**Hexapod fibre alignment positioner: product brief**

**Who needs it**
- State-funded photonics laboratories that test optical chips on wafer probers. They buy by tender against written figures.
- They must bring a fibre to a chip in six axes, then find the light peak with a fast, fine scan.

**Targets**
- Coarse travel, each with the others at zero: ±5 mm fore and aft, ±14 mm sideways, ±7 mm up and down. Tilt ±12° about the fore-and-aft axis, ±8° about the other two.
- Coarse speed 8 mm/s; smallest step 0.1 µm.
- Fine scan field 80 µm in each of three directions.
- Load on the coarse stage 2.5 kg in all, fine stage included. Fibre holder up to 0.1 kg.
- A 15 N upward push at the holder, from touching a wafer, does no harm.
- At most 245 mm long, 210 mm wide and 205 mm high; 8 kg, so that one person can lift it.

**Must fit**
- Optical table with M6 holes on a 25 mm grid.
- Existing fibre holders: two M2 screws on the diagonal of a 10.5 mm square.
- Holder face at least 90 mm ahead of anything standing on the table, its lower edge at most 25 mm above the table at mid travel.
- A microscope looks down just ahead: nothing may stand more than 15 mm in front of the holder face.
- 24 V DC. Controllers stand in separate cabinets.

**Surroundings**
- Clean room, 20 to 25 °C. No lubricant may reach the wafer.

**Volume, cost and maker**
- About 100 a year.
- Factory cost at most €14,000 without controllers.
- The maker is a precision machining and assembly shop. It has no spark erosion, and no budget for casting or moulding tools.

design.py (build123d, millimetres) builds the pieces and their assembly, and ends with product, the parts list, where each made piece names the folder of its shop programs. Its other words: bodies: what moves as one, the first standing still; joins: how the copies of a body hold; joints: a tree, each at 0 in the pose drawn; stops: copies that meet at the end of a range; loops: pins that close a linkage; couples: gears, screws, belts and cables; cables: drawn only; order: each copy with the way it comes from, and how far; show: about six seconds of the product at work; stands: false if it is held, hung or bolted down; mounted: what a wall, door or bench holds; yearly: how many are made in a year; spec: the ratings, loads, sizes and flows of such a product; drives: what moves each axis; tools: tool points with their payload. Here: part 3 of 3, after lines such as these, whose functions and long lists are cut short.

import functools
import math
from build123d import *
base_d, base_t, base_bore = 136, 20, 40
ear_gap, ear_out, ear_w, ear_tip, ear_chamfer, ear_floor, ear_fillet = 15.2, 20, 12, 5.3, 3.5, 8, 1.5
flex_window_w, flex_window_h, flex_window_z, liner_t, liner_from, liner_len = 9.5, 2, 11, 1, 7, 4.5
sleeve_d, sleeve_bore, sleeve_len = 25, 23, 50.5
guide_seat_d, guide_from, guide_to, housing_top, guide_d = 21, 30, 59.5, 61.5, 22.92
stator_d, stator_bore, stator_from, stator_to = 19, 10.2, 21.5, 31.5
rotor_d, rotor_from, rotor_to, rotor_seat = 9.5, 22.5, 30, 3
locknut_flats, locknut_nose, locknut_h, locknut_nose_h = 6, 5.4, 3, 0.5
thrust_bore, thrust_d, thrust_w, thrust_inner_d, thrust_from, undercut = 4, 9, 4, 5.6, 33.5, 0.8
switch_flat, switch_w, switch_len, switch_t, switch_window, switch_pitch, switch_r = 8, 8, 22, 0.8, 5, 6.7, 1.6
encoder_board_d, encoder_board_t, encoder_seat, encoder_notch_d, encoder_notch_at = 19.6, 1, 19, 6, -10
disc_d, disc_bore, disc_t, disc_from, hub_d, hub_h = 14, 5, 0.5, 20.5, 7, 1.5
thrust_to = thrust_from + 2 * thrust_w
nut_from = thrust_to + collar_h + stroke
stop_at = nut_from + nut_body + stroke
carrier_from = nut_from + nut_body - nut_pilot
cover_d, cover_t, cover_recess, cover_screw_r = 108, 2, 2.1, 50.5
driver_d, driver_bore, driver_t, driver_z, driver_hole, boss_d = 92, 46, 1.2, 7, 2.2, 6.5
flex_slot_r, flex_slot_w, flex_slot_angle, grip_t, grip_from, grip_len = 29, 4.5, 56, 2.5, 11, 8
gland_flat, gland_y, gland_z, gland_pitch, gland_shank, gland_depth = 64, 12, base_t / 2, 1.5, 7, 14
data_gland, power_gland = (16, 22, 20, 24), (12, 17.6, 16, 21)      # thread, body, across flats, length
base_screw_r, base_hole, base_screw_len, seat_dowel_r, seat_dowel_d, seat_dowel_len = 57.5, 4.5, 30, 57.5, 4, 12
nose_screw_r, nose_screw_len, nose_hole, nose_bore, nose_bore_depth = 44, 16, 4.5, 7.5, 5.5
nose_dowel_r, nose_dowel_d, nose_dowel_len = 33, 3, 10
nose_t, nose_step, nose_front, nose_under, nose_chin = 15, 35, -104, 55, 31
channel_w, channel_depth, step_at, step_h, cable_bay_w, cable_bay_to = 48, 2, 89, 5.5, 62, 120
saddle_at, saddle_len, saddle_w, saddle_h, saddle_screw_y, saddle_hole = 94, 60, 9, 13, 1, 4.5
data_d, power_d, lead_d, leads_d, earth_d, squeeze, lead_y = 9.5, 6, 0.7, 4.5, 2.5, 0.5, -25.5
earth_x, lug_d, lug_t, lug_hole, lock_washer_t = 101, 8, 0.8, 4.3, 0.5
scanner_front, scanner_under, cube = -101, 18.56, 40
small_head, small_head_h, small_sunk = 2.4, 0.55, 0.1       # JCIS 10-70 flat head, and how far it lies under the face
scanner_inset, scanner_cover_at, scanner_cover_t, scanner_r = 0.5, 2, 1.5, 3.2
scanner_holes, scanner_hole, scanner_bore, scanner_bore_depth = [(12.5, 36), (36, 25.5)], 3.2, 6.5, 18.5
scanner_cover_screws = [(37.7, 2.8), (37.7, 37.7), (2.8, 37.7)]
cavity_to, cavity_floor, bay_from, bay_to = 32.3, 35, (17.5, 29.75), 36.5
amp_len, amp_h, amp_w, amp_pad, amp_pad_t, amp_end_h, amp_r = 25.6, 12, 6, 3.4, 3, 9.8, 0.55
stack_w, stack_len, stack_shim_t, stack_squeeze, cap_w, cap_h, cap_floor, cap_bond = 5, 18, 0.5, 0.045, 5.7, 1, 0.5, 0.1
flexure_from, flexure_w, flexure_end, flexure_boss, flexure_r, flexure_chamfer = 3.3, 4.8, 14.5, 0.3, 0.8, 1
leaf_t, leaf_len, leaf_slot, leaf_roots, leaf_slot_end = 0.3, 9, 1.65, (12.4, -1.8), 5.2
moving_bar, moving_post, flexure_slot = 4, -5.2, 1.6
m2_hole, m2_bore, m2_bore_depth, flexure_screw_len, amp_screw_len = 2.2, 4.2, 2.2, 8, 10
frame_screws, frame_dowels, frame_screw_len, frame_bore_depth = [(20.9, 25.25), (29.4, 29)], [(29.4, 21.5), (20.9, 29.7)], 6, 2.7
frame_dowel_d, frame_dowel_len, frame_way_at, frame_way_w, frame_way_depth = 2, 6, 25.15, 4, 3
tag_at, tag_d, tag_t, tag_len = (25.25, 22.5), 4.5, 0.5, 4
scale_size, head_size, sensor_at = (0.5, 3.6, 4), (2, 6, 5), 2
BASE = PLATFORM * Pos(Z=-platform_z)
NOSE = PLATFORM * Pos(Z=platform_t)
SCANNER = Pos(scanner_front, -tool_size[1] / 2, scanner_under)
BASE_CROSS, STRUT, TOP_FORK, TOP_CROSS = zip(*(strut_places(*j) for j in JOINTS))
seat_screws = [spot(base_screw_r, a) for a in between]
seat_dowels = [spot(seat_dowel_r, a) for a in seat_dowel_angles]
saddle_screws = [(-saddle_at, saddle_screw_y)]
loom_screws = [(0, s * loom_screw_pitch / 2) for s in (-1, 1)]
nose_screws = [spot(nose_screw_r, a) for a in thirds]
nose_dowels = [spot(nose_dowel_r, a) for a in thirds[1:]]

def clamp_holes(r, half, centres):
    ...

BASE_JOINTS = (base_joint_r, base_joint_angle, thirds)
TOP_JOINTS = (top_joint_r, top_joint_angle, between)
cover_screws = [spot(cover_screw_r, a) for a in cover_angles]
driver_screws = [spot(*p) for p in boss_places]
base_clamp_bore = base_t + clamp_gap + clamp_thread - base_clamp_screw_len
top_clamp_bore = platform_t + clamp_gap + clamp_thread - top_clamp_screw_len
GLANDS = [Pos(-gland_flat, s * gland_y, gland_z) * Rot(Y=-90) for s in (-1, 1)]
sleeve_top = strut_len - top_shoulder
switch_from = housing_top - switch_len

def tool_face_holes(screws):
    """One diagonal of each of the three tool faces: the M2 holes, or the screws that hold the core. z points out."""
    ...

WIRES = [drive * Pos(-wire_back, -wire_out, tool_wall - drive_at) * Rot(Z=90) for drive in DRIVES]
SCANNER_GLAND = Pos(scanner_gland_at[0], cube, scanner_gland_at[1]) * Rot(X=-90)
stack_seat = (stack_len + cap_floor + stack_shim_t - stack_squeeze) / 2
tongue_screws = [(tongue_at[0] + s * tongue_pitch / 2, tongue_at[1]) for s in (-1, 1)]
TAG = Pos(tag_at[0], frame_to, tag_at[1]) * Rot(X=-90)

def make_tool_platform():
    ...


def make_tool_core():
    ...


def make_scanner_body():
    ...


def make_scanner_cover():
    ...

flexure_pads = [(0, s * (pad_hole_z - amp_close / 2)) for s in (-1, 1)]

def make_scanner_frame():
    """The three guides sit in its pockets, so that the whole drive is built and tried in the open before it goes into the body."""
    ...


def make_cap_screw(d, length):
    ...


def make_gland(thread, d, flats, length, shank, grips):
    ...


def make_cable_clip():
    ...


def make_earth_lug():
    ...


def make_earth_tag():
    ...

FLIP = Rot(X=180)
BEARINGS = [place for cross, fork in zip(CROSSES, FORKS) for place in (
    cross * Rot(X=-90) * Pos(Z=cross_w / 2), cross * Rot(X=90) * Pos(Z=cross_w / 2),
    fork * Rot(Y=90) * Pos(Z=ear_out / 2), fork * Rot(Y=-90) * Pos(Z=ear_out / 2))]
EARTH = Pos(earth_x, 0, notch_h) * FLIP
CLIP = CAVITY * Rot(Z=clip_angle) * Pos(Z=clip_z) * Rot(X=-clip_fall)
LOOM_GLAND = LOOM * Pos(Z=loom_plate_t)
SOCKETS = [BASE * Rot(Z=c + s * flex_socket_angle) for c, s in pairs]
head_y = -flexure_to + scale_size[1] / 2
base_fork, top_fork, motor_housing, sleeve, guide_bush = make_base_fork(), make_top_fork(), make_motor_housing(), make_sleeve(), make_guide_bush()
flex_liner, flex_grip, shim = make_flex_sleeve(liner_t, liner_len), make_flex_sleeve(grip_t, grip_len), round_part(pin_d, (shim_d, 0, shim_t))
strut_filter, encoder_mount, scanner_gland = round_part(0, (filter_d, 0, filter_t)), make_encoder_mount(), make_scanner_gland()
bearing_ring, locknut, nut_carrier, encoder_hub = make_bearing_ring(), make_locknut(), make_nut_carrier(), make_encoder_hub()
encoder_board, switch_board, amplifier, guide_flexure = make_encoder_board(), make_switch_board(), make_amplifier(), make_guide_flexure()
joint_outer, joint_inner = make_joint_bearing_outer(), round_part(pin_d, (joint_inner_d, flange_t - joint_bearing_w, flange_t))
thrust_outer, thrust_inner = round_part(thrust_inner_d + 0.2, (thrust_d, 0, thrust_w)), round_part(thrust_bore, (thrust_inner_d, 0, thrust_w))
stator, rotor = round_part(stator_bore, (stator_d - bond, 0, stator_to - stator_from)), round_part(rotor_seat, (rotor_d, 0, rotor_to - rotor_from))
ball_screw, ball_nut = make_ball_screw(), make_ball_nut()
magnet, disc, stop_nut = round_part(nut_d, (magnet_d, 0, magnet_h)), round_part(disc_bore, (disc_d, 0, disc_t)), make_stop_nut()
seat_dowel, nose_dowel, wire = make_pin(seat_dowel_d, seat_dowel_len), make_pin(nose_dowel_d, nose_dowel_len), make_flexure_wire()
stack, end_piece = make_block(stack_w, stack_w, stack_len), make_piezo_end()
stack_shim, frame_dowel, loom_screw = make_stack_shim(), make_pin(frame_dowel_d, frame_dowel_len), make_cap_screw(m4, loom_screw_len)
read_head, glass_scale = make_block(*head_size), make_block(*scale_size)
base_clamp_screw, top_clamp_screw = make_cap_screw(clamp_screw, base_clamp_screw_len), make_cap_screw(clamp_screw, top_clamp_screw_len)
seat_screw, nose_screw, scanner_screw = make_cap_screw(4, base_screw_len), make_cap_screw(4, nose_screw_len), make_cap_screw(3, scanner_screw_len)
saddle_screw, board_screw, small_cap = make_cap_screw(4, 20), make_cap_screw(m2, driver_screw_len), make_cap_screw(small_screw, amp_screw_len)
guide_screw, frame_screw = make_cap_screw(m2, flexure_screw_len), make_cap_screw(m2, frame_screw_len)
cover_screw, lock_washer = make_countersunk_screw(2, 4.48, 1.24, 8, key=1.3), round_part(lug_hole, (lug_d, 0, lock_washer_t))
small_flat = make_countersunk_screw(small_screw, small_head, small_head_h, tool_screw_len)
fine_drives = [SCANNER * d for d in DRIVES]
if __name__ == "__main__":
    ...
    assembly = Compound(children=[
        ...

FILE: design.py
        *[p * joint_inner for p in BEARINGS],  # Joint bearing inner
        *[p * base_fork for p in STRUT],  # Base fork
        *[p * top_fork for p in TOP_FORK],  # Top fork
        *[p * motor_housing for p in STRUT],  # Motor housing
        *[p * Pos(-liner_from, 0, flex_window_z) * Rot(Y=-90) * flex_liner for p in STRUT],  # Flex liner
        *[p * Pos(flex_slot_r, 0, grip_from) * flex_grip for p in SOCKETS],  # Flex grip
        *[p * Pos(Z=ear_floor) * strut_filter for p in STRUT],  # Strut filter
        *[p * Pos(Z=sleeve_top - sleeve_len) * sleeve for p in STRUT],  # Sleeve

        *[p * Pos(Z=guide_from) * guide_bush for p in STRUT],  # Guide bush
        *[p * Pos(Z=stator_from) * stator for p in STRUT],  # Stator
        *[p * Pos(Z=rotor_from) * rotor for p in STRUT],  # Rotor
        *[p * ball_screw for p in STRUT],  # Ball screw
        *[p * Pos(Z=nut_from) * ball_nut for p in STRUT],  # Ball nut
        *[p * Pos(Z=thrust_from + n * thrust_w) * thrust_outer for p in STRUT for n in (0, 1)],  # Thrust bearing outer
        *[p * Pos(Z=thrust_from + n * thrust_w) * thrust_inner for p in STRUT for n in (0, 1)],  # Thrust bearing inner
        *[p * Pos(Z=thrust_to) * bearing_ring for p in STRUT],  # Bearing ring
        *[p * Pos(Z=thrust_from - locknut_h) * locknut for p in STRUT],  # Locknut
        *[p * Pos(Z=stop_at) * stop_nut for p in STRUT],  # Stop nut
        *[p * Pos(Z=carrier_from) * nut_carrier for p in STRUT],  # Nut carrier
        *[p * Pos(Z=nut_from) * magnet for p in STRUT],  # Switch magnet
        *[p * Pos(Z=disc_from) * encoder_hub for p in STRUT],  # Encoder hub
        *[p * Pos(Z=disc_from) * disc for p in STRUT],  # Encoder disc
        *[p * Pos(Z=encoder_seat) * encoder_mount for p in STRUT],  # Encoder mount
        *[p * Pos(Z=encoder_seat - encoder_board_t) * encoder_board for p in STRUT],  # Encoder board
        *[p * Plane((-switch_flat - switch_t, 0, switch_from), (0, 0, 1), (1, 0, 0)).location * switch_board for p in STRUT],  # Switch board
        SCANNER * make_scanner_body(),  # Scanner body
        SCANNER * Pos(Z=scanner_cover_at) * make_scanner_cover(),  # Scanner cover
        SCANNER * make_tool_platform(),  # Tool platform
        SCANNER * make_tool_core(),  # Tool core
        *[p * amplifier for p in fine_drives],  # Flexure amplifier
        *[p * guide_flexure for p in fine_drives],  # Guide flexure
        SCANNER * make_scanner_frame(),  # Scanner frame
        *[SCANNER * p * wire for p in WIRES],  # Flexure wire
        *[p * Rot(Y=90) * Pos(Z=-stack_seat) * stack for p in fine_drives],  # Piezo stack
        *[p * Rot(Y=90) * Pos(Z=stack_len - stack_seat) * end_piece for p in fine_drives],  # Piezo end piece
        *[p * Rot(Y=90) * Pos(Z=stack_seat - stack_shim_t) * stack_shim for p in fine_drives],  # Stack shim
        *[p * Pos(leaf_roots[1] - head_size[0] / 2, head_y, sensor_at - head_size[2] / 2) * read_head for p in fine_drives],  # Scanner read head
        *[p * Pos(moving_post + scale_size[0] / 2, head_y, sensor_at - scale_size[2] / 2) * glass_scale for p in fine_drives],  # Scanner scale
        *[p * scanner_gland for p in (SCANNER * SCANNER_GLAND, LOOM_GLAND)],  # Scanner gland
        BASE * GLANDS[0] * Rot(Z=90) * make_gland(*data_gland, gland_shank, data_d),  # Data gland
        BASE * GLANDS[1] * Rot(Z=90) * make_gland(*power_gland, gland_shank, power_d),  # Cable gland
        SCANNER * TAG * make_earth_tag(),  # Earth tag
        EARTH * make_earth_lug(),  # Earth lug
        EARTH * Pos(Z=lug_t) * lock_washer,  # Lock washer
        CLIP * make_cable_clip(),  # Cable clip
        EARTH * Pos(Z=lug_t + lock_washer_t) * make_cap_screw(4, 8),  # Earth screw
        *[BASE * Pos(*p, -seat_dowel_len / 2) * seat_dowel for p in seat_dowels],  # Seat dowel
        *[NOSE * Pos(*p, -nose_dowel_len / 2) * nose_dowel for p in nose_dowels],  # Nose dowel
        *[BASE * Pos(*p, base_clamp_bore) * FLIP * base_clamp_screw for p in clamp_holes(*BASE_JOINTS)],  # Base clamp screw
        *[NOSE * Pos(*p, -top_clamp_bore) * top_clamp_screw for p in clamp_holes(*TOP_JOINTS)],  # Top clamp screw
        *[BASE * Pos(*p, base_t) * seat_screw for p in seat_screws],  # Seat screw
        *[NOSE * Pos(*p, nose_t - nose_bore_depth) * nose_screw for p in nose_screws],  # Nose screw
        *[SCANNER * Pos(*p, scanner_cover_at + scanner_bore_depth) * FLIP * scanner_screw for p in scanner_holes],  # Scanner screw
        *[BASE * Pos(*p, step_h + saddle_h) * saddle_screw for p in saddle_screws],  # Saddle screw
        *[LOOM_GLAND * Pos(*p) * loom_screw for p in loom_screws],  # Loom screw
        *[BASE * Pos(*p, driver_z) * FLIP * board_screw for p in driver_screws],  # Board screw
        *[BASE * Pos(*p, cover_recess - cover_t) * FLIP * cover_screw for p in cover_screws],  # Cover screw
        *[SCANNER * Pos(*p, cavity_floor - frame_dowel_len / 2) * frame_dowel for p in frame_dowels],  # Frame dowel
        *[SCANNER * Pos(*p, cube - frame_bore_depth) * frame_screw for p in frame_screws],  # Frame screw
        SCANNER * TAG * Pos(Z=tag_t) * frame_screw,  # Frame screw
        *[p * Pos(x, -flexure_from - m2_bore_depth, z) * Rot(X=-90) * guide_screw for p in fine_drives for x, z in tongue_screws],  # Guide screw
        *[p * Pos(x, amp_w / 2, z) * Rot(X=-90) * small_cap for p in fine_drives for x, z in flexure_pads],  # Small cap screw
        *[SCANNER * p * Pos(Z=-small_sunk) * small_flat for p in tool_face_holes(True)],  # Small flat screw
        *[SCANNER * Pos(*p, scanner_cover_at + small_sunk) * FLIP * small_flat for p in scanner_cover_screws],  # Small flat screw
    ])
